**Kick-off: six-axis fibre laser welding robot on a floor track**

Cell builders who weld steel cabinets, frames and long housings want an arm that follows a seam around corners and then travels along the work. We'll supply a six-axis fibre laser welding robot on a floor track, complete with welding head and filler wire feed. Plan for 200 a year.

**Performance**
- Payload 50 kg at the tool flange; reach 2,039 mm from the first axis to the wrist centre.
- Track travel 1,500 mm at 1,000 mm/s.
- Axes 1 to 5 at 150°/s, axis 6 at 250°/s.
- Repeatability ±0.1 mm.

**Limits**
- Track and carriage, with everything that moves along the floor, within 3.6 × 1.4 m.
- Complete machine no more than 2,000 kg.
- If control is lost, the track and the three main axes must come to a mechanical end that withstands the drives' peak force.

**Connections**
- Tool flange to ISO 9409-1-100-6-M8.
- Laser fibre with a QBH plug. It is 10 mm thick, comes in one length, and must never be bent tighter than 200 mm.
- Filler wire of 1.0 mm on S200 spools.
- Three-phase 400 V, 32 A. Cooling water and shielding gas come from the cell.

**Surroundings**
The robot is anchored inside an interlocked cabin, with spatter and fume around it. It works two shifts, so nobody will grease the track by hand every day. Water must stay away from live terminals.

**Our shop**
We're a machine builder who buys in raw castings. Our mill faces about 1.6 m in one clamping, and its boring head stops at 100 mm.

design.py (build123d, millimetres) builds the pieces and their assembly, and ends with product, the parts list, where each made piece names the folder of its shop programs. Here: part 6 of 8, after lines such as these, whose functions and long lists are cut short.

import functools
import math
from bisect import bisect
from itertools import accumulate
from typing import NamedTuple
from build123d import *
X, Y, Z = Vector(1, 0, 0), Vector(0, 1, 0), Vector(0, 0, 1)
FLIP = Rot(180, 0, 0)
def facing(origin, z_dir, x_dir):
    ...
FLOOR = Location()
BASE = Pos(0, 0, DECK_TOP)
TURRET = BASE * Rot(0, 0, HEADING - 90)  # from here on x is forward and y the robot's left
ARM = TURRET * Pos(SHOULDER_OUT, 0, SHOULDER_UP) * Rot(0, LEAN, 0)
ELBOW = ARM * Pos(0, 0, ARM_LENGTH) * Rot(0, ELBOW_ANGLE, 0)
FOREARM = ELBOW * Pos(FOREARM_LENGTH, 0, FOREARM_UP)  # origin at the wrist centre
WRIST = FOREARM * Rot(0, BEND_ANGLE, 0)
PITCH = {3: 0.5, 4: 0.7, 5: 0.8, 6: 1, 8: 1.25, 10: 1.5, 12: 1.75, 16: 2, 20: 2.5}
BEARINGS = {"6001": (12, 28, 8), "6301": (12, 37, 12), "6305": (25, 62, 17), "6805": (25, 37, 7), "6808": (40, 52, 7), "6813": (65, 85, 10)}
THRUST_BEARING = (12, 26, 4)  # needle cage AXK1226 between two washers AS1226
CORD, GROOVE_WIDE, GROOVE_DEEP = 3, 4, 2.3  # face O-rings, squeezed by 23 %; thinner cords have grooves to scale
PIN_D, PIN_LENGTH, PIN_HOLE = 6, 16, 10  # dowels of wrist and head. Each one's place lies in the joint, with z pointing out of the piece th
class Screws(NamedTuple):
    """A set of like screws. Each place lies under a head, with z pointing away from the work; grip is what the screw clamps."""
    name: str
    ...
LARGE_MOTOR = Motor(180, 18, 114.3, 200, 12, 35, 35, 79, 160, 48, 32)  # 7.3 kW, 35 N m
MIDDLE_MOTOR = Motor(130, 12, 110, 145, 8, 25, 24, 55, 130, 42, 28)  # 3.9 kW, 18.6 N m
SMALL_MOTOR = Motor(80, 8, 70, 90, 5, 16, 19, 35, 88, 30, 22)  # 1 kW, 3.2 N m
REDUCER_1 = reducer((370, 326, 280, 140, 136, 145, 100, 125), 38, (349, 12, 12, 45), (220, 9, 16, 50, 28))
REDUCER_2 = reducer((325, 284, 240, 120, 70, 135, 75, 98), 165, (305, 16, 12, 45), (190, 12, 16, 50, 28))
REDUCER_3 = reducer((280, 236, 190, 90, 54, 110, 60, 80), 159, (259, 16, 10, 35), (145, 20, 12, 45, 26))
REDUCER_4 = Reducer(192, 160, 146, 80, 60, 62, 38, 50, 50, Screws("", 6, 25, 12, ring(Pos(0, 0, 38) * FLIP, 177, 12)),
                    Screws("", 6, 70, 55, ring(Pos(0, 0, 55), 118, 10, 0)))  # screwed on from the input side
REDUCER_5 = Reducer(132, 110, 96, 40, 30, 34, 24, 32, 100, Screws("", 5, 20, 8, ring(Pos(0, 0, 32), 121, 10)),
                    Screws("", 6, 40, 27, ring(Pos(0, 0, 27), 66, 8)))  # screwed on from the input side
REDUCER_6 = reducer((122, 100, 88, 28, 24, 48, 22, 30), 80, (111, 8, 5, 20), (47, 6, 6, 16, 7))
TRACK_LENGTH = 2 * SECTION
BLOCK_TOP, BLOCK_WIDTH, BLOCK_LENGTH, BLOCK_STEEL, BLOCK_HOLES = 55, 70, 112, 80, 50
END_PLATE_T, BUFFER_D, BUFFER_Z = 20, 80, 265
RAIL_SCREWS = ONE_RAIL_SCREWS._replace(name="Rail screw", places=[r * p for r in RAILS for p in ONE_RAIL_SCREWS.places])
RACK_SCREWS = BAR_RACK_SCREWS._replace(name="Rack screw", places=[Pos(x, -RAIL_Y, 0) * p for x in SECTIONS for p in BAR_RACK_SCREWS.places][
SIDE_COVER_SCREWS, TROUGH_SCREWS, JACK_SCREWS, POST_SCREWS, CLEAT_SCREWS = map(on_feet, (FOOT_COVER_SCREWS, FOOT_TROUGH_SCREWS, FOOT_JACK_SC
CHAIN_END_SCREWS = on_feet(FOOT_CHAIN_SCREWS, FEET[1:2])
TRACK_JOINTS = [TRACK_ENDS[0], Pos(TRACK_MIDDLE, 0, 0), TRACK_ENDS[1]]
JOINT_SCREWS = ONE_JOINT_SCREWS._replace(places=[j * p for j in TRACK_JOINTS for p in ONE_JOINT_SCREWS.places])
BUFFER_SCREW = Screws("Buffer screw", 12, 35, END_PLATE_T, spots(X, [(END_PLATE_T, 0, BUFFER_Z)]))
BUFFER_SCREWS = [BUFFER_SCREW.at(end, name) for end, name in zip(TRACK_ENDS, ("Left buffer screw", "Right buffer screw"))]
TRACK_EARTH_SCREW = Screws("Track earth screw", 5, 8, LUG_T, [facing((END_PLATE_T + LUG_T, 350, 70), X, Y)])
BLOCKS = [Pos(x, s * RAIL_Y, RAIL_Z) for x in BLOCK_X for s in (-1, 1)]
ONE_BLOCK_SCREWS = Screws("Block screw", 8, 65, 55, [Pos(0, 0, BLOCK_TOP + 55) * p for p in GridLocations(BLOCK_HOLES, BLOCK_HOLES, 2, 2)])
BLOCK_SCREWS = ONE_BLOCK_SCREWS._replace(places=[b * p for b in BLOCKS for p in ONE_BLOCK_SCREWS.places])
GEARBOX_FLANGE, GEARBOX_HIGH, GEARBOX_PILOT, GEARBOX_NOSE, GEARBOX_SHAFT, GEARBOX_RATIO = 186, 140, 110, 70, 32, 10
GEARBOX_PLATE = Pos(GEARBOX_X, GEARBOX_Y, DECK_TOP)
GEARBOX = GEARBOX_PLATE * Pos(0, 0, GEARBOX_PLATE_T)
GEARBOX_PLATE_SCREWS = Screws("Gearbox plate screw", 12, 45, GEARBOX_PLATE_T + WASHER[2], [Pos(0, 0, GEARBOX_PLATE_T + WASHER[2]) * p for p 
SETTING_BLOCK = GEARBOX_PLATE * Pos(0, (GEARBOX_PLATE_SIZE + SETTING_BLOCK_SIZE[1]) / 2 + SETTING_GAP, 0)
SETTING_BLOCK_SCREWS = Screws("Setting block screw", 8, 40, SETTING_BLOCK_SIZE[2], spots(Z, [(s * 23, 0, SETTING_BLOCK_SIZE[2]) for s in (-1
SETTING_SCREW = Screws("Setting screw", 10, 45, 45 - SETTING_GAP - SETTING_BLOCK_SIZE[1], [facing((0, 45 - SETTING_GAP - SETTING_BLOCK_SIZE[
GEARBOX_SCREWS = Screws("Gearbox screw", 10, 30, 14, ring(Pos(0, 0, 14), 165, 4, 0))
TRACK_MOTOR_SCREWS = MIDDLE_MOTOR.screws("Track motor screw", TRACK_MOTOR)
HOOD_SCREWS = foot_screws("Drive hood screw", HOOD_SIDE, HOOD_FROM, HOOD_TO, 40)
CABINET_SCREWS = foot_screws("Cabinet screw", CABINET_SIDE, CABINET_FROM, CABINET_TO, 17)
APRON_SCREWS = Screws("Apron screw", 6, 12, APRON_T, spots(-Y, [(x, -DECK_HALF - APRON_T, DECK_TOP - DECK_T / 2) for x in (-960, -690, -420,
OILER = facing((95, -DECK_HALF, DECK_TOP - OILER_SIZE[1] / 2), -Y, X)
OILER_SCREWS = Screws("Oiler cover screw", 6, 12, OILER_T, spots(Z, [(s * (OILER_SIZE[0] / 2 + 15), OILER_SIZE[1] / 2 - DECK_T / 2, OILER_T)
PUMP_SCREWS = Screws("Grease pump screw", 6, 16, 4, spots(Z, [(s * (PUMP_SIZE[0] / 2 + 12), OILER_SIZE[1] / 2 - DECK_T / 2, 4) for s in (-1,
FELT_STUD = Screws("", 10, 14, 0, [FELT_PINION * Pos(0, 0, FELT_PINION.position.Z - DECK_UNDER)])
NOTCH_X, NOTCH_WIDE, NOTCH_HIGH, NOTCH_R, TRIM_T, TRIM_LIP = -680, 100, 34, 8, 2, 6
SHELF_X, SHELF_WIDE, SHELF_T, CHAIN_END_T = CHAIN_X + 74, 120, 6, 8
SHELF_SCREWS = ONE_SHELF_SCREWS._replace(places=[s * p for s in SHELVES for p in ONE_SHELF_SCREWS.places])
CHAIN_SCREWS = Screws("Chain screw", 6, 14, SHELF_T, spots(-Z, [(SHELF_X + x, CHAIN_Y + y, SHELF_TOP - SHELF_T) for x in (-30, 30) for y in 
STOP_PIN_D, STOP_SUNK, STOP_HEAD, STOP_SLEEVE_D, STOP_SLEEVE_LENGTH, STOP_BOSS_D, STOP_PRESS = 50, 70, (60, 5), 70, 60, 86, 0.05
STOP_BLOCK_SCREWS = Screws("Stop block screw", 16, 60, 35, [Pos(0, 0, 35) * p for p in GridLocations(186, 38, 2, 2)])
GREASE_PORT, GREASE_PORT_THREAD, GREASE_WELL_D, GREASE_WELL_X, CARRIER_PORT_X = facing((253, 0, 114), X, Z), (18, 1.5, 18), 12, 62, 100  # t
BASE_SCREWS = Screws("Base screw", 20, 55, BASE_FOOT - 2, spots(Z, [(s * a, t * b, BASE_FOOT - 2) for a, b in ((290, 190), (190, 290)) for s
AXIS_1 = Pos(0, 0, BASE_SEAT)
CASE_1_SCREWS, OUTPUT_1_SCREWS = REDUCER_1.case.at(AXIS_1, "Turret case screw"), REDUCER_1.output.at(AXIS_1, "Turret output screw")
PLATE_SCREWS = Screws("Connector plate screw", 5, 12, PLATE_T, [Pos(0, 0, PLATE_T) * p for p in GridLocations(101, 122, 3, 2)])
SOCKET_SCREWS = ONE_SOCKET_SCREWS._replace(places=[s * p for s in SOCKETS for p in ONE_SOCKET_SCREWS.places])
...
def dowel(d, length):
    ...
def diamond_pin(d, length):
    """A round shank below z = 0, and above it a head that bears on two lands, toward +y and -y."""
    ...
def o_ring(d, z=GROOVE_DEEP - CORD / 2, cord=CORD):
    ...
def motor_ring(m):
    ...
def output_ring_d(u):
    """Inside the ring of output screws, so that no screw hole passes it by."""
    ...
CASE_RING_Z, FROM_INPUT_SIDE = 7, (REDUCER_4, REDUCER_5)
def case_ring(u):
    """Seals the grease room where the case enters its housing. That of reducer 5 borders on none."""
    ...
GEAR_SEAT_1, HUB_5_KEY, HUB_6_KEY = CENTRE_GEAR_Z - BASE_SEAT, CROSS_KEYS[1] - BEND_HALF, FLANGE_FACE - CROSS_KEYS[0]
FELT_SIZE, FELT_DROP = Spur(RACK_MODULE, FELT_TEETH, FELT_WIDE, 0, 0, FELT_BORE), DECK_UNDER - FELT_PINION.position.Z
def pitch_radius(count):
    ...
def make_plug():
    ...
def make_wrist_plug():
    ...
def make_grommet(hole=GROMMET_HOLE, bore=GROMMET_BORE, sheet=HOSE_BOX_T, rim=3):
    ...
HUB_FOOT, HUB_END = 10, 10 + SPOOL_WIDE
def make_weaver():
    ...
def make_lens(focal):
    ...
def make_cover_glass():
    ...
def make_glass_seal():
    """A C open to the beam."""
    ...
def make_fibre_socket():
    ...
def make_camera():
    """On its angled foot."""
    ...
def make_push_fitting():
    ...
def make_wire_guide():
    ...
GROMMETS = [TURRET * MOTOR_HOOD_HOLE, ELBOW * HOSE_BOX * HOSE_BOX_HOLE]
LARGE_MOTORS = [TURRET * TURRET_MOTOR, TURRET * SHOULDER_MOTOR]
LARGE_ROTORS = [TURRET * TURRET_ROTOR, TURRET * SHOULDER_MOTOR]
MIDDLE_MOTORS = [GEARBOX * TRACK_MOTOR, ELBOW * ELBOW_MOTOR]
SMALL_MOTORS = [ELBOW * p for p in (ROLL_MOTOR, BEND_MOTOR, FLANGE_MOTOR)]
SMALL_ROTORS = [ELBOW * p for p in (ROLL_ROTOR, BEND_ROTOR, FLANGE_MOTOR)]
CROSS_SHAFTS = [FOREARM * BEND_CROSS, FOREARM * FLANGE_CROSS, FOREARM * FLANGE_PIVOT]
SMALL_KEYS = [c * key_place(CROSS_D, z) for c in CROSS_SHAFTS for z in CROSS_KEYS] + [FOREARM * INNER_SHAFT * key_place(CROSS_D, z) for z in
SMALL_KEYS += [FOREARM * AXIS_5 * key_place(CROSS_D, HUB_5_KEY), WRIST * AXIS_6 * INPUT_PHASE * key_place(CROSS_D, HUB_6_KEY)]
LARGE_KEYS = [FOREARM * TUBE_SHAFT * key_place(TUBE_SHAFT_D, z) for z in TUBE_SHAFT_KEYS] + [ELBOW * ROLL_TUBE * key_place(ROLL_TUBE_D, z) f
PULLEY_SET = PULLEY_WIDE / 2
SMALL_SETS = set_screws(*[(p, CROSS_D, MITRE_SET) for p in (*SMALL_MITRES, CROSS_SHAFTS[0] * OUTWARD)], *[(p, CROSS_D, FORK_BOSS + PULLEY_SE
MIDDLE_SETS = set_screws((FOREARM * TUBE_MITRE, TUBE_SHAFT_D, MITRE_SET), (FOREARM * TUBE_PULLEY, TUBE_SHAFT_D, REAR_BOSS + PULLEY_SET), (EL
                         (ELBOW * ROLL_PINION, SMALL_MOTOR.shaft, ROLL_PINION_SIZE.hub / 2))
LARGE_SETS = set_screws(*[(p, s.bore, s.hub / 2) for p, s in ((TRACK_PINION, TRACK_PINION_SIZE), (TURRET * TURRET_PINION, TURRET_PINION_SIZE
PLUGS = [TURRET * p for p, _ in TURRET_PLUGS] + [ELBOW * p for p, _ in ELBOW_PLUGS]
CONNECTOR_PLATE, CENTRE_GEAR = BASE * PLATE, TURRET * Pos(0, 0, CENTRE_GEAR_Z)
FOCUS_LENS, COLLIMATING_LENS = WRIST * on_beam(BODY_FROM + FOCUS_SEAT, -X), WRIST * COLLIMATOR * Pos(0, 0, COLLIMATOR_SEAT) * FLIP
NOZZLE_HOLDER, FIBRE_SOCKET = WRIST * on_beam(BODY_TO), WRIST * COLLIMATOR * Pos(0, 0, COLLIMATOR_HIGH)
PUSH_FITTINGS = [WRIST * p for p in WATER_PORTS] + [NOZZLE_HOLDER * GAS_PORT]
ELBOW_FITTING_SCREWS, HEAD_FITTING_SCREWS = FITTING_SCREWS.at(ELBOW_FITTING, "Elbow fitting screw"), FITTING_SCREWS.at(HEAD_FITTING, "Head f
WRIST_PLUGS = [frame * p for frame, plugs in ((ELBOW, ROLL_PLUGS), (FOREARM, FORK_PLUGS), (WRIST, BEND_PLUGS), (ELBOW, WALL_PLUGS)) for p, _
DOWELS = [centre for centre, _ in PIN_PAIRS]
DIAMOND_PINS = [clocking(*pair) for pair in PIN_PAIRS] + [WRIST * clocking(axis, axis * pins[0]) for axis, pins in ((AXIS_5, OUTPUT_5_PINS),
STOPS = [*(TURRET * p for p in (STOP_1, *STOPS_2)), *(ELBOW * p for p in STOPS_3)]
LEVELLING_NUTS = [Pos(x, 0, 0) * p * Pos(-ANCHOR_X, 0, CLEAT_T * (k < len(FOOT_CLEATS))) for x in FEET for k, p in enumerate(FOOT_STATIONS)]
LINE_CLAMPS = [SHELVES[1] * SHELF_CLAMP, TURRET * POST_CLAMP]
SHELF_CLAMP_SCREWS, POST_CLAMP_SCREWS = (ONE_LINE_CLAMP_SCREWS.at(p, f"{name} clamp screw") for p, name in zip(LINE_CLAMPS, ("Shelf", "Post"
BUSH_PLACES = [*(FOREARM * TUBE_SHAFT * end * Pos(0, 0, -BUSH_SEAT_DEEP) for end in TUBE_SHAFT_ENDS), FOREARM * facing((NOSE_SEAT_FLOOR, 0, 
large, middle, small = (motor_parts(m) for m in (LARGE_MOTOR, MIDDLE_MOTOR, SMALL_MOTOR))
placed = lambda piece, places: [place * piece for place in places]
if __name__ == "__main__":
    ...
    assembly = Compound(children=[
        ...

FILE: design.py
        WRIST * TOOL_FACE * TOOL_DOWEL_AT * dowel(TOOL_DOWEL, TOOL_DOWEL_LENGTH),  # Tool dowel-1
        WRIST * TOOL_FACE * make_adapter(),  # Adapter-1
        WRIST * make_head_bracket(),  # Head bracket-1
        *screws_in(WRIST * TOOL_FACE, TOOL_SCREWS),  # Head screw
        WRIST * make_back_plate(),  # Back plate-1
        *screws_in(WRIST, BACK_PLATE_SCREWS),  # Back plate screw
        WRIST * make_head_body(),  # Head body-1
        *screws_in(WRIST, BODY_SCREWS),  # Head body screw
        FOCUS_LENS * make_lens(FOCUS_F),  # Focus lens-1
        COLLIMATING_LENS * make_lens(COLLIMATOR_F),  # Collimating lens-1
        *placed(o_ring(LENS_D - 3, LENS_T + LENS_GAP / 2, LENS_CORD), [FOCUS_LENS, COLLIMATING_LENS]),  # Lens O-ring
        FOCUS_LENS * Pos(0, 0, LENS_T + LENS_GAP) * make_focus_spacer(),  # Focus spacer-1
        COLLIMATING_LENS * Pos(0, 0, LENS_T + LENS_GAP) * make_lens_ring(),  # Lens ring-1
        WRIST * COLLIMATOR * make_weaver(),  # Weaving unit-1
        WRIST * COLLIMATOR * make_collimator_tube(),  # Collimator tube-1
        *screws_in(WRIST * COLLIMATOR, OPTICS_SCREWS),  # Optics screw
        FIBRE_SOCKET * make_fibre_socket(),  # Fibre socket-1
        *screws_in(FIBRE_SOCKET, QBH_SCREWS),  # Fibre socket screw
        WRIST * make_drawer(),  # Drawer-1
        WRIST * COVER_GLASS * make_cover_glass(),  # Cover glass-1
        WRIST * COVER_GLASS * Pos(0, 0, GLASS_T) * make_glass_seal(),  # Glass seal-1
        *screws_in(WRIST, DRAWER_SCREW),  # Drawer screw
        NOZZLE_HOLDER * make_nozzle_holder(),  # Nozzle holder-1
        *screws_in(NOZZLE_HOLDER, HOLDER_SCREWS),  # Nozzle holder screw
        NOZZLE_HOLDER * Pos(0, 0, HOLDER_LENGTH) * make_nozzle(),  # Nozzle-1
        *placed(make_push_fitting(), PUSH_FITTINGS),  # Push fitting
        WRIST * CAMERA_COVER * make_camera(),  # Camera-1
        *screws_in(WRIST * CAMERA_COVER, CAMERA_SCREWS),  # Camera screw
        WRIST * CAMERA_COVER * make_camera_cover(),  # Camera cover-1
        WRIST * CAMERA_GROMMET * make_grommet(CAMERA_HOLE, CAMERA_LEAD + 1, HEAD_COVER_T, rim=1.5),  # Camera grommet-1
        *screws_in(WRIST * CAMERA_COVER, CAMERA_COVER_SCREWS),  # Camera cover screw
        WRIST * make_guide_bracket(),  # Guide bracket-1
        *screws_in(WRIST, GUIDE_SCREWS),  # Guide bracket screw
        WRIST * WIRE_GUIDE * make_wire_guide(),  # Wire guide-1
        WRIST * WIRE_GUIDE * Pos(0, 0, GUIDE_BRACKET_T) * hexagon_part(10, 5.2, 6),  # Wire guide nut-1
        WRIST * make_head_cover(),  # Head cover-1
        WRIST * make_head_lid(),  # Head lid-1
        *screws_in(WRIST, HEAD_COVER_SCREWS[0]),  # Head cover right screw
        *screws_in(WRIST, HEAD_COVER_SCREWS[1]),  # Head cover left screw
        *screws_in(WRIST, HEAD_FITTING_SCREWS),  # Head fitting screw

        *placed(large[0], LARGE_MOTORS),  # Large motor stator
        *placed(large[1], LARGE_ROTORS),  # Large motor rotor
        *placed(large[2], LARGE_MOTORS),  # Large motor brake
        *placed(large[3], LARGE_MOTORS),  # Large motor encoder
        *placed(middle[0], MIDDLE_MOTORS),  # Middle motor stator
        *placed(middle[1], MIDDLE_MOTORS),  # Middle motor rotor
        *placed(middle[2], MIDDLE_MOTORS),  # Middle motor brake
        *placed(middle[3], MIDDLE_MOTORS),  # Middle motor encoder
        *placed(small[0], SMALL_MOTORS),  # Small motor stator
        *placed(small[1], SMALL_ROTORS),  # Small motor rotor
        *placed(small[2], SMALL_MOTORS),  # Small motor brake
        *placed(small[3], SMALL_MOTORS),  # Small motor encoder
        *placed(motor_ring(LARGE_MOTOR), [p * FLIP for p in LARGE_MOTORS]),  # Large motor O-ring
        *placed(motor_ring(MIDDLE_MOTOR), [p * FLIP for p in MIDDLE_MOTORS]),  # Middle motor O-ring
        SMALL_MOTORS[0] * FLIP * motor_ring(SMALL_MOTOR),  # Small motor O-ring-1
        BASE * AXIS_1 * o_ring(output_ring_d(REDUCER_1)),  # Turret O-ring-1
        ARM * AXIS_2 * o_ring(output_ring_d(REDUCER_2)),  # Shoulder O-ring-1
        ELBOW * AXIS_3 * o_ring(output_ring_d(REDUCER_3)),  # Elbow O-ring-1
        FOREARM * AXIS_4 * o_ring(output_ring_d(REDUCER_4)),  # Roll O-ring-1
        WRIST * AXIS_5 * o_ring(output_ring_d(REDUCER_5)),  # Bend O-ring-1
        TURRET * AXIS_1 * case_ring(REDUCER_1),  # Turret reducer seal-1
        TURRET * SHOULDER * AXIS_2 * case_ring(REDUCER_2),  # Shoulder reducer seal-1
        ELBOW * AXIS_3 * case_ring(REDUCER_3),  # Elbow reducer seal-1
        FOREARM * AXIS_4 * case_ring(REDUCER_4),  # Roll reducer seal-1
        WRIST * AXIS_6 * case_ring(REDUCER_6),  # Flange reducer seal-1
        *placed(key_shape(CROSS_D), SMALL_KEYS),  # Small key
        *placed(key_shape(TUBE_SHAFT_D), LARGE_KEYS),  # Large key
        *placed(make_set_screw(CROSS_D), SMALL_SETS),  # Small set screw
        *placed(make_set_screw(TUBE_SHAFT_D), MIDDLE_SETS),  # Middle set screw
        *placed(make_set_screw(ROLL_TUBE_D), LARGE_SETS),  # Large set screw
        *placed(make_plug(), PLUGS),  # Grease plug
        *placed(make_wrist_plug(), WRIST_PLUGS),  # Wrist plug
        *placed(dowel(PIN_D, PIN_LENGTH), [p * Pos(0, 0, -PIN_LENGTH / 2) for p in DOWELS]),  # Dowel
        *placed(diamond_pin(PIN_D, PIN_LENGTH), DIAMOND_PINS),  # Diamond pin
        *placed(make_grommet(), GROMMETS),  # Grommet
    ])

    # ============================================================ the product
    RED, BLACK, SILVER, STEEL = "#d81e12 paint", "#1c1d1f paint", "#d4d6d6 paint", "bright steel"
    SHEET, IRON, CAST_ALUMINIUM, ALUMINIUM, PLATE_STEEL, GEAR_STEEL = "steel DC01", "ductile iron", "aluminium A356", "aluminium 6061-T6", "mild steel S235", "case-hardening steel 16MnCr5"
    SCREW_SETS = {s.name: s for s in [*globals().values(), *BUFFER_SCREWS, *HEAD_COVER_SCREWS] if isinstance(s, Screws) and s.name.endswith("screw")}

    def made(material, finish, *names):
        return {n: {"folder": n.lower().replace(" ", "_"), "material": material, "finish": finish} for n in names}

    def bought(name, finish, grams, material="steel", **more):
        return {"bought": name, "finish": finish, "material": material, "grams": grams, **more}

    def thread(d, place, z0, z1, male=False, pitch=None):
        return {"male": male, "d": d, "pitch": pitch or PITCH[d], "from": list((place * Pos(0, 0, z0)).position), "to": list((place * Pos(0, 0, z1)).position)}

    def threads(screws):
        return [thread(screws.d, p, -screws.grip, -screws.grip - thread_depth(screws)) for p in screws.places]

    def set_thread(bore, z, reach):
        return [thread(SET_SCREW[bore][0], facing((0, 0, z), Y, X), reach, bore / 2)]

    def motor_pieces(size, name, grams):
        return {f"{size} motor {part}": bought(name, finish, round(grams * share)) for part, finish, share in (("stator", BLACK, 0.58), ("rotor", STEEL, 0.26), ("brake", "#2b2c2e paint", 0.13), ("encoder", "black plastic", 0.03))}

    def reducer_pieces(axis, u, torque, kg, hub_threads=()):
        name = f"two-stage cycloidal reducer {u.flange_d} x {u.length}, {u.ratio} to 1, {torque} N m, with main bearings and seals" + ", shut and filled with grease" * (u.length < 100)
        seal = {f"{axis} reducer seal": bought(name, "black rubber", round(u.body_d / 37), "rubber NBR")} if u is not REDUCER_5 else {}
        return {**seal, f"{axis} reducer case": bought(name, "blackened steel" if u.length < 100 else "#8e140c paint", 400 * kg), f"{axis} reducer hub": bought(name, STEEL, 60 * kg, threads=list(hub_threads)),
                f"{axis} reducer carrier": bought(name, "blackened steel", 540 * kg, threads=[] if u in FROM_INPUT_SIDE else threads(u.output))}

    def bearing_pieces(use, size, grams, play=""):
        name = "ball bearing {}-2RS{} {} x {} x {}".format(size, play, *BEARINGS[size])
        return {f"{use} bearing {part}": bought(name, STEEL, grams / 2, "bearing steel") for part in ("inner", "outer")}

    def mitre_piece(size, grams):
        return bought(f"mitre gear module {size.module}, {size.teeth} teeth, hardened, bore {size.bore} with keyway", "blackened steel", grams, threads=set_thread(size.bore, MITRE_SET, size.hub_d / 2))

    def pulley_piece(count, bore, boss, grams, kind="flanged"):
        return bought(f"timing pulley T5, {kind}, {count} teeth, 16 mm belt, bore {bore} with keyway", "aluminium", grams, "aluminium", threads=set_thread(bore, boss + PULLEY_SET, pitch_radius(count) - 2))

    def belt_piece(count, centres):
        return bought(f"timing belt T5, 16 wide, endless, {count * BELT_PITCH + 2 * centres} long", "black rubber", 16, "rubber", flexible=True)

    RAIL_SET, FEEDER_UNIT, SPOOL_UNIT = "profile rail 35, 3036 long, with three carriages of 49.5 kN, end seals and steel scrapers", "four-roll filler wire feeder 24 V 60 W, for 1.0 mm wire", "spool S200 with 5 kg of stainless filler wire 1.0"
    RING_SIZES = {"Large motor": LARGE_MOTOR.ring_d, "Middle motor": MIDDLE_MOTOR.ring_d, **{axis: output_ring_d(u) for axis, u in (("Turret", REDUCER_1), ("Shoulder", REDUCER_2), ("Elbow", REDUCER_3), ("Roll", REDUCER_4), ("Bend", REDUCER_5))}}
    GEARBOX_UNIT, IDLER_UNIT, HUB_UNIT = "planetary gearbox 120, 10 to 1, 220 N m, 400 N m at peak", "eccentric belt tensioner 30 x 18 with sealed bearing", "spool hub with friction brake, for a 50.5 bore"
    FELT_UNIT, GUIDE_UNIT, THRUST_UNIT = "felt lubricating pinion module 3, 18 teeth, on a spindle M10", "swivelling hose guide, bore 78, on a flange", "needle thrust bearing AXK1226 with two washers AS1226, {} x {} x {}, greased".format(*THRUST_BEARING)
    pieces = {
        **made(PLATE_STEEL, BLACK, "Foot", "Beam", "Tie", "Cleat", "Joint plate", "Rack bar", "Rail bar", "End plate"),
        **made("alloy steel 42CrMo4", "blackened steel", "Stop pin"), **made("steel C45", "blackened steel", "Stop dog", "Stop block"),
        **made(PLATE_STEEL, "blackened steel", "Gearbox plate", "Setting block"), **made("card", "card", "Gasket"),
        **made(SHEET, BLACK, "Side cover", "Trough"), **made(SHEET, "#3a3c3f paint", "Middle cover"),
        **made(PLATE_STEEL, RED, "Deck", "Riser", "Hose post", "Shoulder cap", "Elbow cap", "Arm cover", "Spool bracket", "Top plate", "Connector plate", "Chain bracket"),
        **made(SHEET, RED, "Drive hood", "Drive hood front", "Drive hood back", "Cabinet", "Cabinet side", "Apron", "Oiler cover", "Motor hood", "Motor hood front", "Motor hood back", "Hose box", "Fibre bracket"),
        **made("cast iron", RED, "Base"), **made(IRON, RED, "Turret", "Lower arm", "Elbow housing"),
        **made(CAST_ALUMINIUM, RED, "Rear cover", "Forearm", "Fork", "Bend body", "Left cover", "Right cover"),
        **made(GEAR_STEEL, STEEL, "Centre gear", "Turret pinion", "Roll gear", "Roll pinion"),
        **made("steel C45", STEEL, "Cable tube", "Cross shaft"), **made("steel C45", "blackened steel", "Cartridge", "Trunnion"), **made("alloy steel 42CrMo4", STEEL, "Roll tube", "Tube shaft"), **made("hardened shaft steel", STEEL, "Inner shaft"),
        **made("alloy steel 42CrMo4", "blackened steel", "Tool flange"), **made(ALUMINIUM, RED, "Gear plate"),
        **made(ALUMINIUM, "aluminium", "Motor bridge", "Adapter", "Head bracket", "Back plate", "Head body", "Collimator tube", "Lens ring", "Focus spacer", "Drawer", "Nozzle holder"),
        **made("aluminium 5052-H32", SILVER, "Head cover", "Head lid", "Camera cover"), **made("stainless steel 304", "stainless steel", "Guide bracket"),
        **made("copper", "copper", "Nozzle"), **made("FR4", "green", "Battery board"),
        **{name: {"bought": f"{s.standard} M{s.d}x{s.length}"} for name, s in SCREW_SETS.items()},
        **motor_pieces("Large", "AC servo motor 180, 400 V 7.3 kW, 35 N m at 2000 rpm, 4500 rpm at most, with shaft seal, 24 V brake and absolute encoder", 24000),
        **motor_pieces("Middle", "AC servo motor 130, 400 V 3.9 kW, 18.6 N m at 2000 rpm, 4500 rpm at most, with shaft seal, 24 V brake and absolute encoder", 12000),
        **motor_pieces("Small", "AC servo motor 80, 400 V 1 kW, 3.2 N m at 3000 rpm, 6000 rpm at most, with shaft seal, 24 V brake and absolute encoder", 3400),
        **reducer_pieces("Turret", REDUCER_1, 3500, 72, threads(CENTRE_GEAR_SCREWS.at(Pos(0, 0, GEAR_SEAT_1)))), **reducer_pieces("Shoulder", REDUCER_2, 4900, 57), **reducer_pieces("Elbow", REDUCER_3, 2500, 33),
        **reducer_pieces("Roll", REDUCER_4, 265, 8.5), **reducer_pieces("Bend", REDUCER_5, 200, 2.6), **reducer_pieces("Flange", REDUCER_6, 100, 2.5),
        **bearing_pieces("Roll tube", "6808", 33, " C3"), **bearing_pieces("Rear", "6805", 22, " C3"), **bearing_pieces("Front", "6305", 230),
        **bearing_pieces("Cross", "6001", 22, " C3"), **bearing_pieces("Trunnion", "6813", 128), **bearing_pieces("Input", "6301", 60),
        "Tube mitre": mitre_piece(LARGE_MITRE, 170), "Cross mitre": mitre_piece(CROSS_MITRE, 150), "Small mitre": mitre_piece(SMALL_MITRE, 90),
        "Tube pulley": pulley_piece(REAR_PULLEY_TEETH, TUBE_SHAFT_D, REAR_BOSS, 70), "Motor pulley": pulley_piece(REAR_PULLEY_TEETH, SMALL_MOTOR.shaft, REAR_BOSS, 80, "plain"), "Fork pulley": pulley_piece(FORK_PULLEY_TEETH, CROSS_D, FORK_BOSS, 55),
        "Rear belt": belt_piece(REAR_PULLEY_TEETH, BEND_MOTOR_CENTRES), "Left belt": belt_piece(FORK_PULLEY_TEETH, -BEND_APEX), "Right belt": belt_piece(FORK_PULLEY_TEETH, -FLANGE_APEX),
        "Idler hub": bought(IDLER_UNIT, STEEL, 55), "Idler roller": bought(IDLER_UNIT, STEEL, 32),
        "Coupling": bought("rigid keyed shaft coupling 12 / 19, 34 x 38", "blackened steel", 210, threads=set_thread(CROSS_D, 8, COUPLING_D / 2)),
        "Shaft bush": bought("drawn cup needle roller bearing HK1210 12 x 16 x 10, greased", STEEL, 5, "bearing steel"),
        **{f"Thrust bearing {part}": bought(THRUST_UNIT, STEEL, 6, "bearing steel") for part in ("inner", "outer")}, "Mitre spacer": bought("ground spacer sleeve 12 x 24 x 20", STEEL, 53),
        "Stop sleeve": bought("polyurethane spring 50 x 70 x 60, 90 Shore A", "#2b2c2e plastic", 138, "TPU"),
        "Small key": bought("parallel key DIN6885 A 4 x 4 x 14, steel C45", STEEL, 1.7), "Large key": bought("parallel key DIN6885 A 6 x 4 x 14, low form, steel C45", STEEL, 2.4),

        "Small set screw": {"bought": "ISO4026 M4x6"}, "Middle set screw": {"bought": "ISO4026 M5x8"}, "Large set screw": {"bought": "ISO4026 M6x10"},
        "Levelling nut": {"bought": "ISO4032 M16"}, "Joint nut": {"bought": "ISO4032 M16"}, "Wire guide nut": {"bought": "ISO4032 M6"}, "Fitting nut": {"bought": "ISO10511 M4"},
        "Setting nut": {"bought": "ISO4032 M10"}, "Gearbox plate washer": {"bought": "ISO7089 M12"},
        **dict.fromkeys(("Base dowel", "Joint dowel"), bought("hardened dowel pin ISO8734 16 x 40", STEEL, 63)),
        "Tool dowel": bought("hardened dowel pin ISO8734 8 x 50", STEEL, 20), "Dowel": bought("hardened dowel pin ISO8734 6 x 16", STEEL, 3.5),
        "Base diamond pin": bought("hardened diamond locating pin 16 x 40, shank m6, head e7", STEEL, 50), "Diamond pin": bought("hardened diamond locating pin 6 x 16, shank m6, head e7", STEEL, 2.8),
        "End cap": bought("sealing end cap 19 x 6, nbr on steel", "black rubber", 3, "rubber NBR"),
        "Rail strip": bought("cover strip for a profile rail 35, 3040 long", "stainless steel", 280, "stainless steel"),
        "Felt spindle": bought(FELT_UNIT, "zinc steel", 190, threads=[thread(FELT_STUD.d, FLOOR, -FELT_DROP, -FELT_DROP - FELT_STUD.length, True)]), "Felt pinion": bought(FELT_UNIT, "#b9b2a0 paint", 15, "felt"),
        "Rail": bought(RAIL_SET, "ground steel", 19100, "bearing steel"), "Block": bought(RAIL_SET, "ground steel", 1450, "bearing steel", threads=threads(ONE_BLOCK_SCREWS)),
        "Rack": bought("rack module 3, 29 x 29, 200 teeth, hardened and ground", "blackened steel", 11000),
        "Track pinion": bought("spur pinion module 3, 25 teeth, hardened, bore 32 with keyway", "blackened steel", 1000, threads=set_thread(GEARBOX_SHAFT, TRACK_PINION_SIZE.hub / 2, TRACK_PINION_SIZE.hub_d / 2)),
        "Gearbox case": bought(GEARBOX_UNIT, "#8d9194 paint", 7500, threads=threads(TRACK_MOTOR_SCREWS)), "Gearbox shaft": bought(GEARBOX_UNIT, STEEL, 3000), "Gearbox hub": bought(GEARBOX_UNIT, STEEL, 600),
        "Buffer": bought("rubber stop buffer 80 x 105 with M12 insert", "black rubber", 600, "rubber", threads=threads(BUFFER_SCREW._replace(places=[Pos(0, 0, END_PLATE_T)]))),
        "Cover post": bought("spacer sleeve 6.4 x 16 x 100", "zinc steel", 133), "Board spacer": bought("spacer sleeve 3.2 x 6 x 8", "white plastic", 0.2, "PA6"),
        "Cover standoff": bought("hexagon standoff M6 x 150, male and female", "zinc steel", 100, threads=[thread(6, FLOOR, 0, -STANDOFFS.length, True), thread(6, FLOOR, STANDOFF_LENGTH, STANDOFF_LENGTH - 11)]),
        "Grease pump": bought("automatic grease dispenser with its own cell, 250 cm3, and a progressive distributor with seven outlets", "#8d9194 plastic", 1100, "PA6"),
        "Grease plug": bought("screw plug DIN908 M10x1 with seal", "zinc steel", 7, threads=[thread(PLUG_SIZE, FLOOR, 0, -8, True, FINE_PITCH)]),
        "Wrist plug": bought("hexagon socket plug DIN906 M10x1 with sealant", "zinc steel", 4, threads=[thread(PLUG_SIZE, FLOOR, -3, -11, True, FINE_PITCH)]),
        "Drain plug": bought("hexagon socket plug DIN906 M18x1.5 with sealant", "zinc steel", 17, threads=[thread(GREASE_PORT_THREAD[0], FLOOR, -4, -14, True, GREASE_PORT_THREAD[1])]),
        "Gear seal": bought("rotary shaft seal 60 x 75 x 8, type A, fkm", "black rubber", 22, "rubber FKM"),
        "Forearm seal": bought("rotary shaft seal 25 x 52 x 7, type A, fkm", "black rubber", 16, "rubber FKM"), "Cross seal": bought("rotary shaft seal 12 x 22 x 7, type A, fkm", "black rubber", 3, "rubber FKM"),
        "Bush seal": bought("lip seal for needle bearings G 12 x 16 x 3, nbr", "black rubber", 0.5, "rubber NBR"),
        "Roll gear O-ring": bought("O-ring 39 x 4, NBR 70", "black rubber", 2, "rubber NBR"), "Trunnion O-ring": bought("O-ring 35 x 2, NBR 70", "black rubber", 0.5, "rubber NBR"),
        "Small motor O-ring": bought("O-ring 73.5 x 1.5, NBR 70", "black rubber", 0.5, "rubber NBR"), "Cartridge O-ring": bought("O-ring 55 x 2, NBR 70", "black rubber", 0.7, "rubber NBR"),
        "Tube seal": bought("rotary shaft seal 80 x 100 x 10, type A, nbr", "black rubber", 45, "rubber NBR"),
        **{f"{use} O-ring": bought(f"O-ring {d - CORD} x {CORD}, NBR 70", "black rubber", round(d / 37), "rubber NBR") for use, d in RING_SIZES.items()},
        "Grommet": bought("rubber grommet 33 x 40 x 2.5", "black rubber", 5, "rubber"), "Camera grommet": bought("rubber grommet 6 x 12 x 1.5", "black rubber", 1, "rubber"),
        "Cover grommet": bought("slit rubber cable entry block 28 x 28 x 16, bore 20", "black rubber", 9, "rubber"), "Edge ring": bought("rubber edge ring for a 70 mm tube bore", "black rubber", 12, "rubber"),
        "Entry block": bought("rubber cable entry block 80 x 24.5 x 25 for a wall of 14.5, with notches of 16 and 12", "black rubber", 50, "rubber"), "Fibre grommet": bought("slit rubber grommet 16 x 26 x 3", "black rubber", 3, "rubber"),
        "Edge trim": bought("self-gripping rubber edge trim with steel core, for 2 mm sheet, cut 150 long", "black rubber", 9, "rubber"),
        "Earth lug": bought("serrated ring terminal M5 for 6 mm2, bent 90 degrees", "zinc steel", 3, "copper"),
        "Cable chain": bought("cable chain 126 x 32 inside, 28 links, with steel end bracket and strain relief at both ends", "black plastic", 3200, "PA6", threads=[thread(CHAIN_SCREWS.d, p, -SHELF_T, -SHELF_T - CHAIN_END_T) for p in CHAIN_SCREWS.places]),
        "Chain end": bought("steel end angle for the fixed end of a cable chain 126 x 32", "zinc steel", 100),
        "Hose coupling": bought("keyed in-line coupling for three 6 mm hoses, shell 32, 10 bar", "#5b6152 paint", 150, "aluminium"), "Line clamp": bought("clamp half for 32 and 10 mm", "black plastic", 40, "PA6"),
        "Hose guide foot": bought(GUIDE_UNIT, "black anodised aluminium", 230, "aluminium"), "Hose guide ring": bought(GUIDE_UNIT, "black plastic", 80, "PA6"),
        "Socket": bought("keyed circular connector, shell 36, sealed flange socket with potting cup and plug, 500 V 70 A", "#5b6152 paint", 220, "aluminium"),
        "Battery pack": bought("encoder battery pack, two lithium cells 3.6 V in a holder", "black plastic", 60, "ABS"),
        "Plug box": bought("terminal box 100 x 130 x 70 with keyed sockets, 500 V 70 A", BLACK, 1300, "aluminium", threads=threads(PLUG_BOX_SCREWS)),
        "Distributor": bought("sealed distributor block with keyed sockets and plugs, 500 V 20 A", "#8d9194 plastic", 350, "PA6"),
        "Hose clamp": bought("body of a four-way hose clamp for 32, 32, 22 and 10 mm", "black plastic", 150, "PA6"), "Hose clamp cap": bought("cap of a four-way hose clamp for 32, 32, 22 and 10 mm", "black plastic", 65, "PA6"),
        "Conduit fitting": bought("conduit fitting NW42 with flange and spring sleeve", "stainless steel", 520, "aluminium"),
        "Spool spindle": bought(HUB_UNIT, "zinc steel", 420, threads=threads(SPOOL_SCREW)), "Spool hub": bought(HUB_UNIT, "black plastic", 120, "PA6", threads=[thread(24, FLOOR, HUB_END, HUB_END + 16, True, 2)]),
        "Spool nut": bought("spool nut M24 x 2", "#9a9da0 plastic", 40, "PA6", threads=[thread(24, FLOOR, HUB_END, HUB_END + 18, pitch=2)]),
        "Spool": bought(SPOOL_UNIT, "white plastic", 250, "PS"), "Wire coil": bought(SPOOL_UNIT, "stainless steel", 5000, "stainless steel"),
        "Feeder": bought(FEEDER_UNIT, RED, 4200, threads=threads(FEEDER_SCREWS)), "Feeder window": bought(FEEDER_UNIT, "#5d7048 plastic", 20, "PC"),
        "Feeder knob": bought(FEEDER_UNIT, "black plastic", 15, "PA6"), "Feeder outlet": bought(FEEDER_UNIT, "black plastic", 90, "PA6"),
        **{f"{use} lens": bought(f"fused silica lens {LENS_D} mm, focal length {focal}, coated for 1070 nm", "clear", 38, "glass") for use, focal in (("Collimating", COLLIMATOR_F), ("Focus", FOCUS_F))},
        "Lens O-ring": bought("O-ring 45 x 2, FKM 75", "black rubber", 1, "rubber FKM"), "Cover glass": bought("fused silica cover glass 50 x 3, coated for 1070 nm", "clear", 13, "glass"),
        "Glass seal": bought("spring-loaded PTFE face seal for a 50 mm cover glass, 43 x 50 x 3.2", "white plastic", 2, "PTFE", flexible=True),
        "Weaving unit": bought("beam weaving unit: wedge optic in a hollow-shaft motor, 24 V 30 W, aperture 40, with its lead moulded in", "black anodised aluminium", 1200, "aluminium"),
        "Fibre socket": bought("water-cooled QBH fibre socket with sealed two-channel interlock contact, its leads moulded in, and two 6 mm push-in ports", "stainless steel", 380, "stainless steel"),
        "Camera": bought("seam camera 24 V 3 W with lens and angled foot", BLACK, 140, "aluminium"),
        "Push fitting": bought("push-in fitting M8 with sealing ring, for 6 mm tube", "brass", 12, "brass", threads=[thread(8, FLOOR, 0, -7, True)]),
        "Wire guide": bought("wire guide tube with tip for 1.0 mm wire, M6", "copper", 55, "copper", threads=[thread(6, FLOOR, 0, 14, True)]),
    }
    NOZZLE_THREADS = {"Nozzle": thread(NOZZLE_THREAD, FLOOR, -3, -NOZZLE_STUB, True, NOZZLE_PITCH), "Nozzle holder": thread(NOZZLE_THREAD, FLOOR, HOLDER_LENGTH, HOLDER_LENGTH - 20, pitch=NOZZLE_PITCH)}
    for name, planned in NOZZLE_THREADS.items():
        pieces[name]["threads"] = [planned]

    def copies(*items):
        """Copies by name: "Deck" is Deck-1, ("Foot", 1, 2) are Foot-1 and Foot-2, and a set of screws is all of them."""
        listed = [(i.name, *range(1, len(i.places) + 1)) if isinstance(i, Screws) else (i, 1) if isinstance(i, str) else i for i in items]
        return [f"{name}-{k}" for name, *numbers in listed for k in numbers]

    def first(name, count):
        return name, *range(1, count + 1)

    def fixed(size, *numbers):
        return [(f"{size} motor {part}", *numbers) for part in ("stator", "brake", "encoder")]

    def whole(size, number):
        return [*fixed(size, number), (f"{size} motor rotor", number)]

    def unit(axis):
        return [f"{axis} reducer {part}" for part in ("case", "carrier", "hub", "seal") if f"{axis} reducer {part}" in pieces]

    def rings(use, number=1):
        return [(f"{use} bearing inner", number), (f"{use} bearing outer", number)]

    def pins(k):
        """The pins of one joint. Where a spigot centres it, it has no dowel."""
        return [("Dowel", k)] * (k <= len(DOWELS)) + [("Diamond pin", k)]

    def stop(k):
        return [("Stop pin", k), ("Stop sleeve", k)]

    def cross_shaft(k, mitre, mitre_set):
        return copies(("Cross shaft", k), ("Cross bearing inner", 2 * k - 1, 2 * k), ("Small key", 2 * k - 1, 2 * k), mitre, ("Fork pulley", k), ("Small set screw", mitre_set, 5 + k))

    bodies = {
        "track": copies(first("Foot", 4)),
        "carriage": copies(first("Block", 6), first("Riser", 6), "Deck", "Felt spindle", BLOCK_SCREWS, "Gearbox plate", first("Gearbox plate washer", 4), GEARBOX_PLATE_SCREWS, "Setting block", SETTING_BLOCK_SCREWS, SETTING_SCREW, "Setting nut",
                           "Gearbox case", GEARBOX_SCREWS, *fixed("Middle", 1), "Middle motor O-ring", TRACK_MOTOR_SCREWS, "Drive hood", "Drive hood front", "Drive hood back", HOOD_SCREWS,
                           "Cabinet", first("Cabinet side", 2), CABINET_SCREWS, first("Edge trim", 4), first("Chain bracket", 2), SHELF_SCREWS, first("Line clamp", 2), "Hose coupling", SHELF_CLAMP_SCREWS, "Stop block", STOP_BLOCK_SCREWS,
                           "Cable chain", CHAIN_SCREWS, "Apron", APRON_SCREWS, "Grease pump", PUMP_SCREWS, "Oiler cover", OILER_SCREWS, "Base", "Base dowel", "Base diamond pin", BASE_SCREWS,
                           "Cable tube", first("Edge ring", 2), "Entry block", "Drain plug", "Connector plate", PLATE_SCREWS, first("Socket", 3), SOCKET_SCREWS, "Earth lug", EARTH_SCREW, first("Board spacer", 4), "Battery board", BOARD_SCREWS, "Battery pack", BATTERY_SCREWS, "Turret reducer carrier", "Turret O-ring", OUTPUT_1_SCREWS),
        "turret": copies("Turret", "Turret reducer case", "Turret reducer seal", CASE_1_SCREWS, "Tube seal", *fixed("Large", 1, 2), first("Large motor O-ring", 2), TURRET_MOTOR_SCREWS, SHOULDER_MOTOR_SCREWS, "Hose post", POST_SCREWS_TURRET, "Plug box", PLUG_BOX_SCREWS,
                         "Shoulder reducer case", "Shoulder reducer seal", CASE_2_SCREWS, "Motor hood", "Motor hood front", "Motor hood back", MOTOR_HOOD_SCREWS, "Grommet", first("Grease plug", 4),
                         *stop(1), *stop(2), *stop(3), ("Line clamp", 3, 4), ("Hose coupling", 2), POST_CLAMP_SCREWS, "Fibre bracket", FIBRE_BRACKET_SCREWS, "Fibre grommet"),
        "lower arm": copies("Lower arm", "Shoulder reducer carrier", "Shoulder O-ring", OUTPUT_2_SCREWS, "Elbow reducer carrier", "Elbow O-ring", OUTPUT_3_SCREWS, "Shoulder cap", SHOULDER_CAP_SCREWS, "Elbow cap", ELBOW_CAP_SCREWS, "Arm cover", ARM_COVER_SCREWS,
                            first("Hose clamp", 2), first("Hose clamp cap", 2), ARM_CLAMP_SCREWS, "Spool bracket", SPOOL_BRACKET_SCREWS, "Spool spindle", SPOOL_SCREW, "Hose guide foot", GUIDE_FOOT_SCREWS),
        "hose guide": copies("Hose guide ring"), "stop dog": copies("Stop dog"), "felt pinion": copies("Felt pinion"),
        "spool": copies("Spool hub", "Spool", "Wire coil", "Spool nut"),
        "elbow": copies("Elbow housing", "Elbow reducer case", "Elbow reducer seal", CASE_3_SCREWS, *fixed("Middle", 2), ("Middle motor O-ring", 2), ELBOW_MOTOR_SCREWS, "Roll reducer case", "Roll reducer seal", CASE_4_SCREWS, "Roll tube bearing outer", "Gear plate", GEAR_PLATE_SCREWS, "Rear bearing outer",
                        "Rear belt", "Motor bridge", BRIDGE_SCREWS, *fixed("Small", 1, 2, 3), ROLL_MOTOR_SCREWS, BEND_MOTOR_SCREWS, FLANGE_MOTOR_SCREWS, STANDOFFS, "Rear cover", "Cover grommet", REAR_COVER_SCREWS, "Top plate", "Hose box", TOP_SCREWS, "Distributor", DISTRIBUTOR_SCREWS,
                        "Feeder", "Feeder window", first("Feeder knob", 2), "Feeder outlet", FEEDER_SCREWS, "Conduit fitting", ELBOW_FITTING_SCREWS, first("Fitting nut", 4), ("Grommet", 2), ("Grease plug", 5, 6),
                        *stop(4), *stop(5), "Gear seal", "Gasket", "Small motor O-ring", ("Wrist plug", 1, 2, 7, 8, 9, 10), *pins(1), HOSE_BOX_SCREWS),
        "forearm": copies("Forearm", "Roll reducer carrier", "Roll O-ring", OUTPUT_4_SCREWS, "Fork", FORK_SCREWS, "Front bearing outer", "Forearm seal", ("Shaft bush", 3), first("Cross seal", 2), first("Cartridge", 2), first("Cartridge O-ring", 2), ("Wrist plug", 3, 4), *pins(2), BEND_CARTRIDGE_SCREWS, FLANGE_CARTRIDGE_SCREWS,
                          first("Cross bearing outer", 4), "Left belt", "Right belt", first("Idler hub", 2), LEFT_IDLER_SCREW, RIGHT_IDLER_SCREW, "Left cover", LEFT_COVER_SCREWS, "Right cover", RIGHT_COVER_SCREWS, "Bend reducer case", CASE_5_SCREWS, "Trunnion bearing outer"),
        "wrist": copies("Bend body", "Bend reducer carrier", OUTPUT_5_SCREWS, "Trunnion", TRUNNION_SCREWS, "Trunnion bearing inner", "Trunnion O-ring", "Bend O-ring", ("Cross bearing outer", 5, 6), ("Cross seal", 3),
                        "Flange reducer case", "Flange reducer seal", CASE_6_SCREWS, "Input bearing outer", ("Wrist plug", 5, 6), *pins(6)),
        "head": copies("Tool flange", "Flange reducer carrier", OUTPUT_6_SCREWS, "Tool dowel", "Adapter", "Head bracket", TOOL_SCREWS, "Back plate", BACK_PLATE_SCREWS, "Head body", BODY_SCREWS, "Focus lens", "Collimating lens", first("Lens O-ring", 2), *pins(3), *pins(4), *pins(5), *pins(7), "End cap", "Focus spacer", "Lens ring",
                       "Weaving unit", "Collimator tube", OPTICS_SCREWS, "Fibre socket", QBH_SCREWS, "Drawer", "Cover glass", "Glass seal", DRAWER_SCREW, "Nozzle holder", HOLDER_SCREWS, "Nozzle", first("Push fitting", 3), "Camera", CAMERA_SCREWS,
                       "Camera cover", "Camera grommet", CAMERA_COVER_SCREWS, "Guide bracket", GUIDE_SCREWS, "Wire guide", "Wire guide nut", "Head cover", "Head lid", *HEAD_COVER_SCREWS, ("Conduit fitting", 2), HEAD_FITTING_SCREWS, ("Fitting nut", 5, 6, 7, 8)),
        "left idler": copies("Idler roller"), "right idler": copies(("Idler roller", 2)),
        "track pinion": copies("Track pinion", "Gearbox shaft", "Large set screw"),
        "track rotor": copies("Middle motor rotor", "Gearbox hub"),
        "centre gear": copies("Centre gear", "Turret reducer hub", CENTRE_GEAR_SCREWS),
        "turret rotor": copies("Large motor rotor", "Turret pinion", ("Large set screw", 2)),
        "shoulder rotor": copies(("Large motor rotor", 2), "Shoulder reducer hub"),
        "elbow rotor": copies(("Middle motor rotor", 2), "Elbow reducer hub"),
        "roll tube": copies("Roll tube", "Roll reducer hub", "Roll gear", "Roll gear O-ring", "Roll tube bearing inner", ("Large key", 3, 4), ("Large set screw", 3)),
        "roll rotor": copies("Small motor rotor", "Roll pinion", ("Middle set screw", 4)),
        "bend input": copies("Bend reducer hub", ("Fork pulley", 4), ("Small key", 9), ("Small set screw", 9)),
        "bend cross shaft": cross_shaft(1, "Cross mitre", 5),
        "tube shaft": copies("Tube shaft", "Tube mitre", "Tube pulley", "Front bearing inner", "Rear bearing inner", first("Shaft bush", 2), first("Bush seal", 2), first("Thrust bearing outer", 2), first("Large key", 2), first("Middle set screw", 2)),
        "bend rotor": copies(("Small motor rotor", 2), "Motor pulley", ("Middle set screw", 3)),
        "flange input": copies("Flange reducer hub", ("Small mitre", 4), "Input bearing inner", ("Small key", 10), ("Small set screw", 4)),
        "pivot shaft": cross_shaft(3, ("Small mitre", 3), 3),
        "flange cross shaft": cross_shaft(2, ("Small mitre", 2), 2),
        "inner shaft": copies("Inner shaft", "Small mitre", first("Thrust bearing inner", 2), "Mitre spacer", "Coupling", ("Small motor rotor", 3), ("Small key", 7, 8), ("Small set screw", 1, 10)),
    }

    def way(place, direction=Z):
        return list((place * Pos(direction)).position - place.position)

    def hinge(name, on, place, span=None, moves=None):
        return {"name": name, "type": "hinge", "on": on, "moves": moves or name, "at": list(place.position), "axis": way(place), **({"range": span} if span else {})}

    def geared(follows, drive, ratio, follower, driver, **more):
        return {"follows": follows, "drive": drive, "ratio": ratio, "between": copies(follower, driver), **more}

    def reduced(follows, drive, axis, u):
        return geared(follows, drive, -u.ratio, f"{axis} reducer hub", f"{axis} reducer {'case' if u in (REDUCER_1, REDUCER_3) else 'carrier'}", unit=True)

    def belted(follows, drive, follower, driver, name):
        return {"follows": follows, "drive": drive, "between": copies(follower, driver), "belt": name + "-1"}

    def driven(joint, size, number, rated, peak, speed, **more):
        return {"joint": joint, "by": copies((f"{size} motor stator", number), (f"{size} motor rotor", number)), "rated": rated, "peak": peak, "speed": speed, "brake": True, **more}

    def put(item, place=FLOOR, direction=Z, travel=150):
        names = [item] if isinstance(item, str) and item[0] == "@" else copies(*(item if isinstance(item, list) else [item]))
        return {"put": names, "from": way(place, direction), "travel": travel}

    def screw_in(screws, frame=FLOOR):
        return put(screws, frame * screws.places[0], Z, screws.length + 2)

    def group(name, start, *steps):
        return {"group": name, "steps": [{"put": copies(*(start if isinstance(start, list) else [start]))}, *steps]}

    def sealed(name, size, number, *steps):
        """A motor with the O-ring in its flange."""
        return group(name, whole(size, number), put((f"{size} motor O-ring", number), {"Large": LARGE_MOTORS, "Middle": MIDDLE_MOTORS, "Small": SMALL_MOTORS}[size][number - 1], Z, 90), *steps)

    def set_in(size, number):
        return put((f"{size} set screw", number), {"Small": SMALL_SETS, "Middle": MIDDLE_SETS, "Large": LARGE_SETS}[size][number - 1], Z, 25)

    def key_in(size, number):
        return put((f"{size} key", number), {"Small": SMALL_KEYS, "Large": LARGE_KEYS}[size][number - 1], Z, 8)

    def grommet_in(k):
        return put(("Grommet", k), GROMMETS[k - 1], Z, 10)

    def trim_in(k):
        return put(("Edge trim", k), FLOOR, -Z, NOTCH_HIGH + TRIM_LIP)

    def pins_in(k):
        return put(pins(k), DIAMOND_PINS[k - 1], Z, PIN_LENGTH)

    def plugs_in(k):
        return [put(("Wrist plug", n), WRIST_PLUGS[n - 1], Z, 15) for n in (k, k + 1)]

    def stop_in(k):
        return [group(f"stop {k}", ("Stop pin", k), put(("Stop sleeve", k), STOPS[k - 1], -Z, 110)), put(f"@stop {k}", STOPS[k - 1], Z, STOP_SUNK + 5)]

    def line_clamp_in(k, screws):
        return [*[put(item, LINE_CLAMPS[k - 1], Z, 60) for item in (("Line clamp", 2 * k - 1), ("Hose coupling", k), ("Line clamp", 2 * k))], screw_in(screws)]

    def joint_screws_in(k):
        numbers = range(4 * k - 3, 4 * k + 1)
        return [put((JOINT_SCREWS.name, *numbers), TRACK_JOINTS[k - 1], X, JOINT_SCREWS.length + 2), put(("Joint nut", *numbers), TRACK_JOINTS[k - 1], -X, 25)]

    def section_steps(k):
        """A section of the track is welded, and its bars are then milled."""
        pair = 2 * k - 1, 2 * k
        return group(f"section {k}", ("Beam", *pair), put(("Tie", *pair)), put(("Joint plate", pair[0]), FLOOR, -X), put(("Joint plate", pair[1]), FLOOR, X),
                     put(("Cleat", *range(4 * k - 3, 4 * k + 1)), FLOOR, -Z), put([("Rack bar", k), ("Rail bar", k)]))

    def cartridge_steps(k, mitre, mitre_set):
        """The bearings are pressed on the shaft by their inner rings, and slide into their seats."""
        shaft, name = CROSS_SHAFTS[k - 1], f"cross shaft {k}"
        return [put(("Cross seal", k), shaft, -Z, 30), group(name, ("Cross shaft", k), put(rings("Cross", 2 * k - 1), shaft, -Z, 40), key_in("Small", 2 * k - 1), put(mitre, shaft, -Z, 40), set_in("Small", mitre_set)),
                put("@" + name, shaft, -Z, 80), put(rings("Cross", 2 * k), shaft, Z, 40), key_in("Small", 2 * k)]

    under_block = [k + 1 for k, p in enumerate(RAIL_SCREWS.places) if any(abs(p.position.X - b.position.X) < BLOCK_LENGTH / 2 + 22 for b in BLOCKS)]
    in_view = [k + 1 for k in range(len(RAIL_SCREWS.places)) if k + 1 not in under_block]
    order = [
        section_steps(1), section_steps(2), {"put": copies(first("Foot", 4))}, put("@section 1"), put("@section 2"), screw_in(CLEAT_SCREWS), put(first("Levelling nut", len(LEVELLING_NUTS)), travel=30), screw_in(JACK_SCREWS),
        *joint_screws_in(2), put(first("Joint dowel", 2), FLOOR, X, 45),
        put(["Rail", ("Block", 1, 3, 5)]), put([("Rail", 2), ("Block", 2, 4, 6)]), put(("Rail screw", *in_view), travel=35),
        {**put(("Rail screw", *under_block), travel=35), "aside": {name: [200, 0, 0] for name in copies(first("Block", 6))}}, put(first("Rail strip", 2), FLOOR, X, TRACK_LENGTH),
        put(("End plate", 1), FLOOR, -X), *joint_screws_in(1), put(("End plate", 2), FLOOR, X), *joint_screws_in(3),
        put("Rack"), screw_in(RACK_SCREWS), put(first("Side cover", 4), travel=250), screw_in(SIDE_COVER_SCREWS), put(first("Cover post", 8)), put(first("Middle cover", 2)), screw_in(POST_SCREWS),

        put(first("Trough", 2)), screw_in(TROUGH_SCREWS), put(first("Buffer", 2)), *[screw_in(s) for s in BUFFER_SCREWS], put(("Earth lug", 2), FLOOR, X, 20), screw_in(TRACK_EARTH_SCREW),

        group("deck", "Deck", put(["Felt spindle", "Felt pinion"], FLOOR, -Z, 20)), put(first("Riser", 6)), put("@deck"), screw_in(BLOCK_SCREWS),
        group("track gearbox", ["Gearbox case", "Gearbox shaft", "Gearbox hub"], put("Track pinion", FLOOR, -Z, 60), set_in("Large", 1)), put("Gearbox plate"), put("@track gearbox"), screw_in(GEARBOX_SCREWS, GEARBOX),
        put("Setting block"), screw_in(SETTING_BLOCK_SCREWS, SETTING_BLOCK), group("setting screw", SETTING_SCREW, put("Setting nut", FLOOR, -Y, 45)), put("@setting screw", FLOOR, Y, 35),
        put(first("Gearbox plate washer", 4), travel=10), screw_in(GEARBOX_PLATE_SCREWS, GEARBOX_PLATE),  # tightened once the backlash is set
        sealed("track motor", "Middle", 1), put("@track motor"), screw_in(TRACK_MOTOR_SCREWS, GEARBOX), put("Apron", FLOOR, -Y), screw_in(APRON_SCREWS),
        put("Grease pump", OILER), screw_in(PUMP_SCREWS, OILER), put("Oiler cover", OILER), screw_in(OILER_SCREWS, OILER),
        put(first("Chain bracket", 2), FLOOR, Y, 40), screw_in(SHELF_SCREWS), put("Cable chain", travel=120), screw_in(CHAIN_SCREWS), put(first("Chain end", 2), travel=100), screw_in(CHAIN_END_SCREWS),
        *line_clamp_in(1, SHELF_CLAMP_SCREWS),  # the lines are now laid and plugged in, and the covers are set over them
        group("drive hood", "Drive hood", put("Drive hood front", FLOOR, -Y), put("Drive hood back", FLOOR, Y), trim_in(1)), put("@drive hood", travel=400), screw_in(HOOD_SCREWS),
        group("cabinet", "Cabinet", put(("Cabinet side", 1), FLOOR, -Y), put(("Cabinet side", 2), FLOOR, Y), *map(trim_in, (2, 3, 4))), put("@cabinet", travel=480), screw_in(CABINET_SCREWS),

        group("turret reducer", unit("Turret"), put("Centre gear"), screw_in(CENTRE_GEAR_SCREWS, CENTRE_GEAR)),
        group("turret", "Turret", *stop_in(1), *stop_in(2), *stop_in(3), put("Tube seal", TURRET, -Z), put("@turret reducer", TURRET, -Z), screw_in(CASE_1_SCREWS, TURRET), put("Turret O-ring", TURRET, -Z, 20)),
        group("connector plate", "Connector plate", put(first("Socket", 3), CONNECTOR_PLATE, Z, 30), screw_in(SOCKET_SCREWS, CONNECTOR_PLATE),
              put("Earth lug", CONNECTOR_PLATE, -Z, 20), screw_in(EARTH_SCREW, CONNECTOR_PLATE), put(first("Board spacer", 4), CONNECTOR_PLATE, -Z, 20),
              put("Battery board", CONNECTOR_PLATE, -Z, 30), screw_in(BOARD_SCREWS, CONNECTOR_PLATE * BOARD), put("Battery pack", CONNECTOR_PLATE, -Z, 30), screw_in(BATTERY_SCREWS, CONNECTOR_PLATE * BATTERY)),
        group("base", "Base", put("Drain plug", FLOOR, X, 20), put("Stop dog"), put("Stop block"), screw_in(STOP_BLOCK_SCREWS, BASE), put("Cable tube", travel=200), put("@turret", travel=260), screw_in(OUTPUT_1_SCREWS, BASE), put("Edge ring", travel=20), put(("Edge ring", 2), FLOOR, -Z, 20)),
        put(["Base dowel", "Base diamond pin"], travel=40), put("@base"), screw_in(BASE_SCREWS, BASE),
        put("Entry block", travel=55), put("@connector plate", CONNECTOR_PLATE, Z, 40), screw_in(PLATE_SCREWS, CONNECTOR_PLATE),  # fibre and hose have been drawn in through the open window
        sealed("turret motor", "Large", 1, put("Turret pinion", FLOOR, -Z, 70), set_in("Large", 2)), put("@turret motor"), screw_in(TURRET_MOTOR_SCREWS, TURRET),
        put(("Grease plug", 1, 2), travel=15), put(("Grease plug", 3, 4), TURRET, Y, 15), put("Fibre bracket", travel=20), screw_in(FIBRE_BRACKET_SCREWS, TURRET), put("Fibre grommet", TURRET, -Y, 10),
        put("Hose post"), screw_in(POST_SCREWS_TURRET, TURRET), put("Plug box"), screw_in(PLUG_BOX_SCREWS, TURRET * PLUG_BOX), *line_clamp_in(2, POST_CLAMP_SCREWS),
        put(unit("Shoulder"), TURRET, -Y), screw_in(CASE_2_SCREWS, TURRET), sealed("shoulder motor", "Large", 2), put("@shoulder motor", TURRET, Y), screw_in(SHOULDER_MOTOR_SCREWS, TURRET),
        group("motor hood", "Motor hood", put("Motor hood front", TURRET, X), put("Motor hood back", TURRET, -X), grommet_in(1)), put("@motor hood", TURRET, Y, 260),
        screw_in(MOTOR_HOOD_SCREWS, TURRET),
        put("Shoulder O-ring", ARM, -Y, 20), put("Lower arm", ARM, -Y), screw_in(OUTPUT_2_SCREWS, ARM), put("Shoulder cap", ARM, -Y), screw_in(SHOULDER_CAP_SCREWS, ARM),
        put(["Hose guide foot", "Hose guide ring"], ARM, -Y), screw_in(GUIDE_FOOT_SCREWS, ARM * GUIDE_FOOT),

        sealed("elbow motor", "Middle", 2),
        group("elbow", "Elbow housing", put(unit("Elbow"), ELBOW, -Y), screw_in(CASE_3_SCREWS, ELBOW), put("Elbow O-ring", ELBOW, -Y, 20), put("@elbow motor", ELBOW, Y), screw_in(ELBOW_MOTOR_SCREWS, ELBOW), put(("Grease plug", 5, 6), ELBOW, Y, 15),
              *stop_in(4), *stop_in(5), put("Gear seal", ELBOW, -X, 60), pins_in(1), *plugs_in(1), put(("Wrist plug", 7, 8, 9, 10), ELBOW, -X, 60)),
        put("@elbow", ELBOW, Y), screw_in(OUTPUT_3_SCREWS, ARM), put("Elbow cap", ARM, -Y), screw_in(ELBOW_CAP_SCREWS, ARM),

        group("tube shaft", "Tube shaft", *[put((part, k), BUSH_PLACES[k - 1], Z, BUSH_SEAT_DEEP + 5) for k in (1, 2) for part in ("Shaft bush", "Bush seal")], put(rings("Front"), FOREARM, X, 60), key_in("Large", 2), put("Tube mitre", FOREARM, X, 40), set_in("Middle", 1),
              put("Inner shaft", FOREARM, X, 900), put(rings("Thrust"), FOREARM, X, 100), put("Mitre spacer", FOREARM, X, 100), key_in("Small", 8), put("Small mitre", FOREARM, X, 80), set_in("Small", 1)),
        group("bend cartridge", "Cartridge", put("Cartridge O-ring", CROSS_SHAFTS[0], -Z, 25), *cartridge_steps(1, "Cross mitre", 5)),
        group("flange cartridge", ("Cartridge", 2), put(("Cartridge O-ring", 2), CROSS_SHAFTS[1], -Z, 25), *cartridge_steps(2, ("Small mitre", 2), 2)),
        group("trunnion", "Trunnion", put(rings("Trunnion"), FOREARM, Y, 40), put("Trunnion O-ring", FOREARM, Y, 10), *cartridge_steps(3, ("Small mitre", 3), 3)),
        group("bend reducer", unit("Bend"), pins_in(6), put("Bend O-ring", FOREARM, -Y, 20)),
        group("flange reducer", unit("Flange"), pins_in(7), put(rings("Input"), WRIST, -X, 50), put("End cap", WRIST, X, 15), key_in("Small", 10), put(("Small mitre", 4), WRIST, -X, 40), set_in("Small", 4)),
        *[group(f"{side} belt", ("Fork pulley", *pair), *[set_in("Small", 5 + k) for k in pair], {"put": copies(f"{side.title()} belt"), "in_place": "wound"}) for side, pair in (("left", (1, 4)), ("right", (2, 3)))],  # laid round the loose pulleys
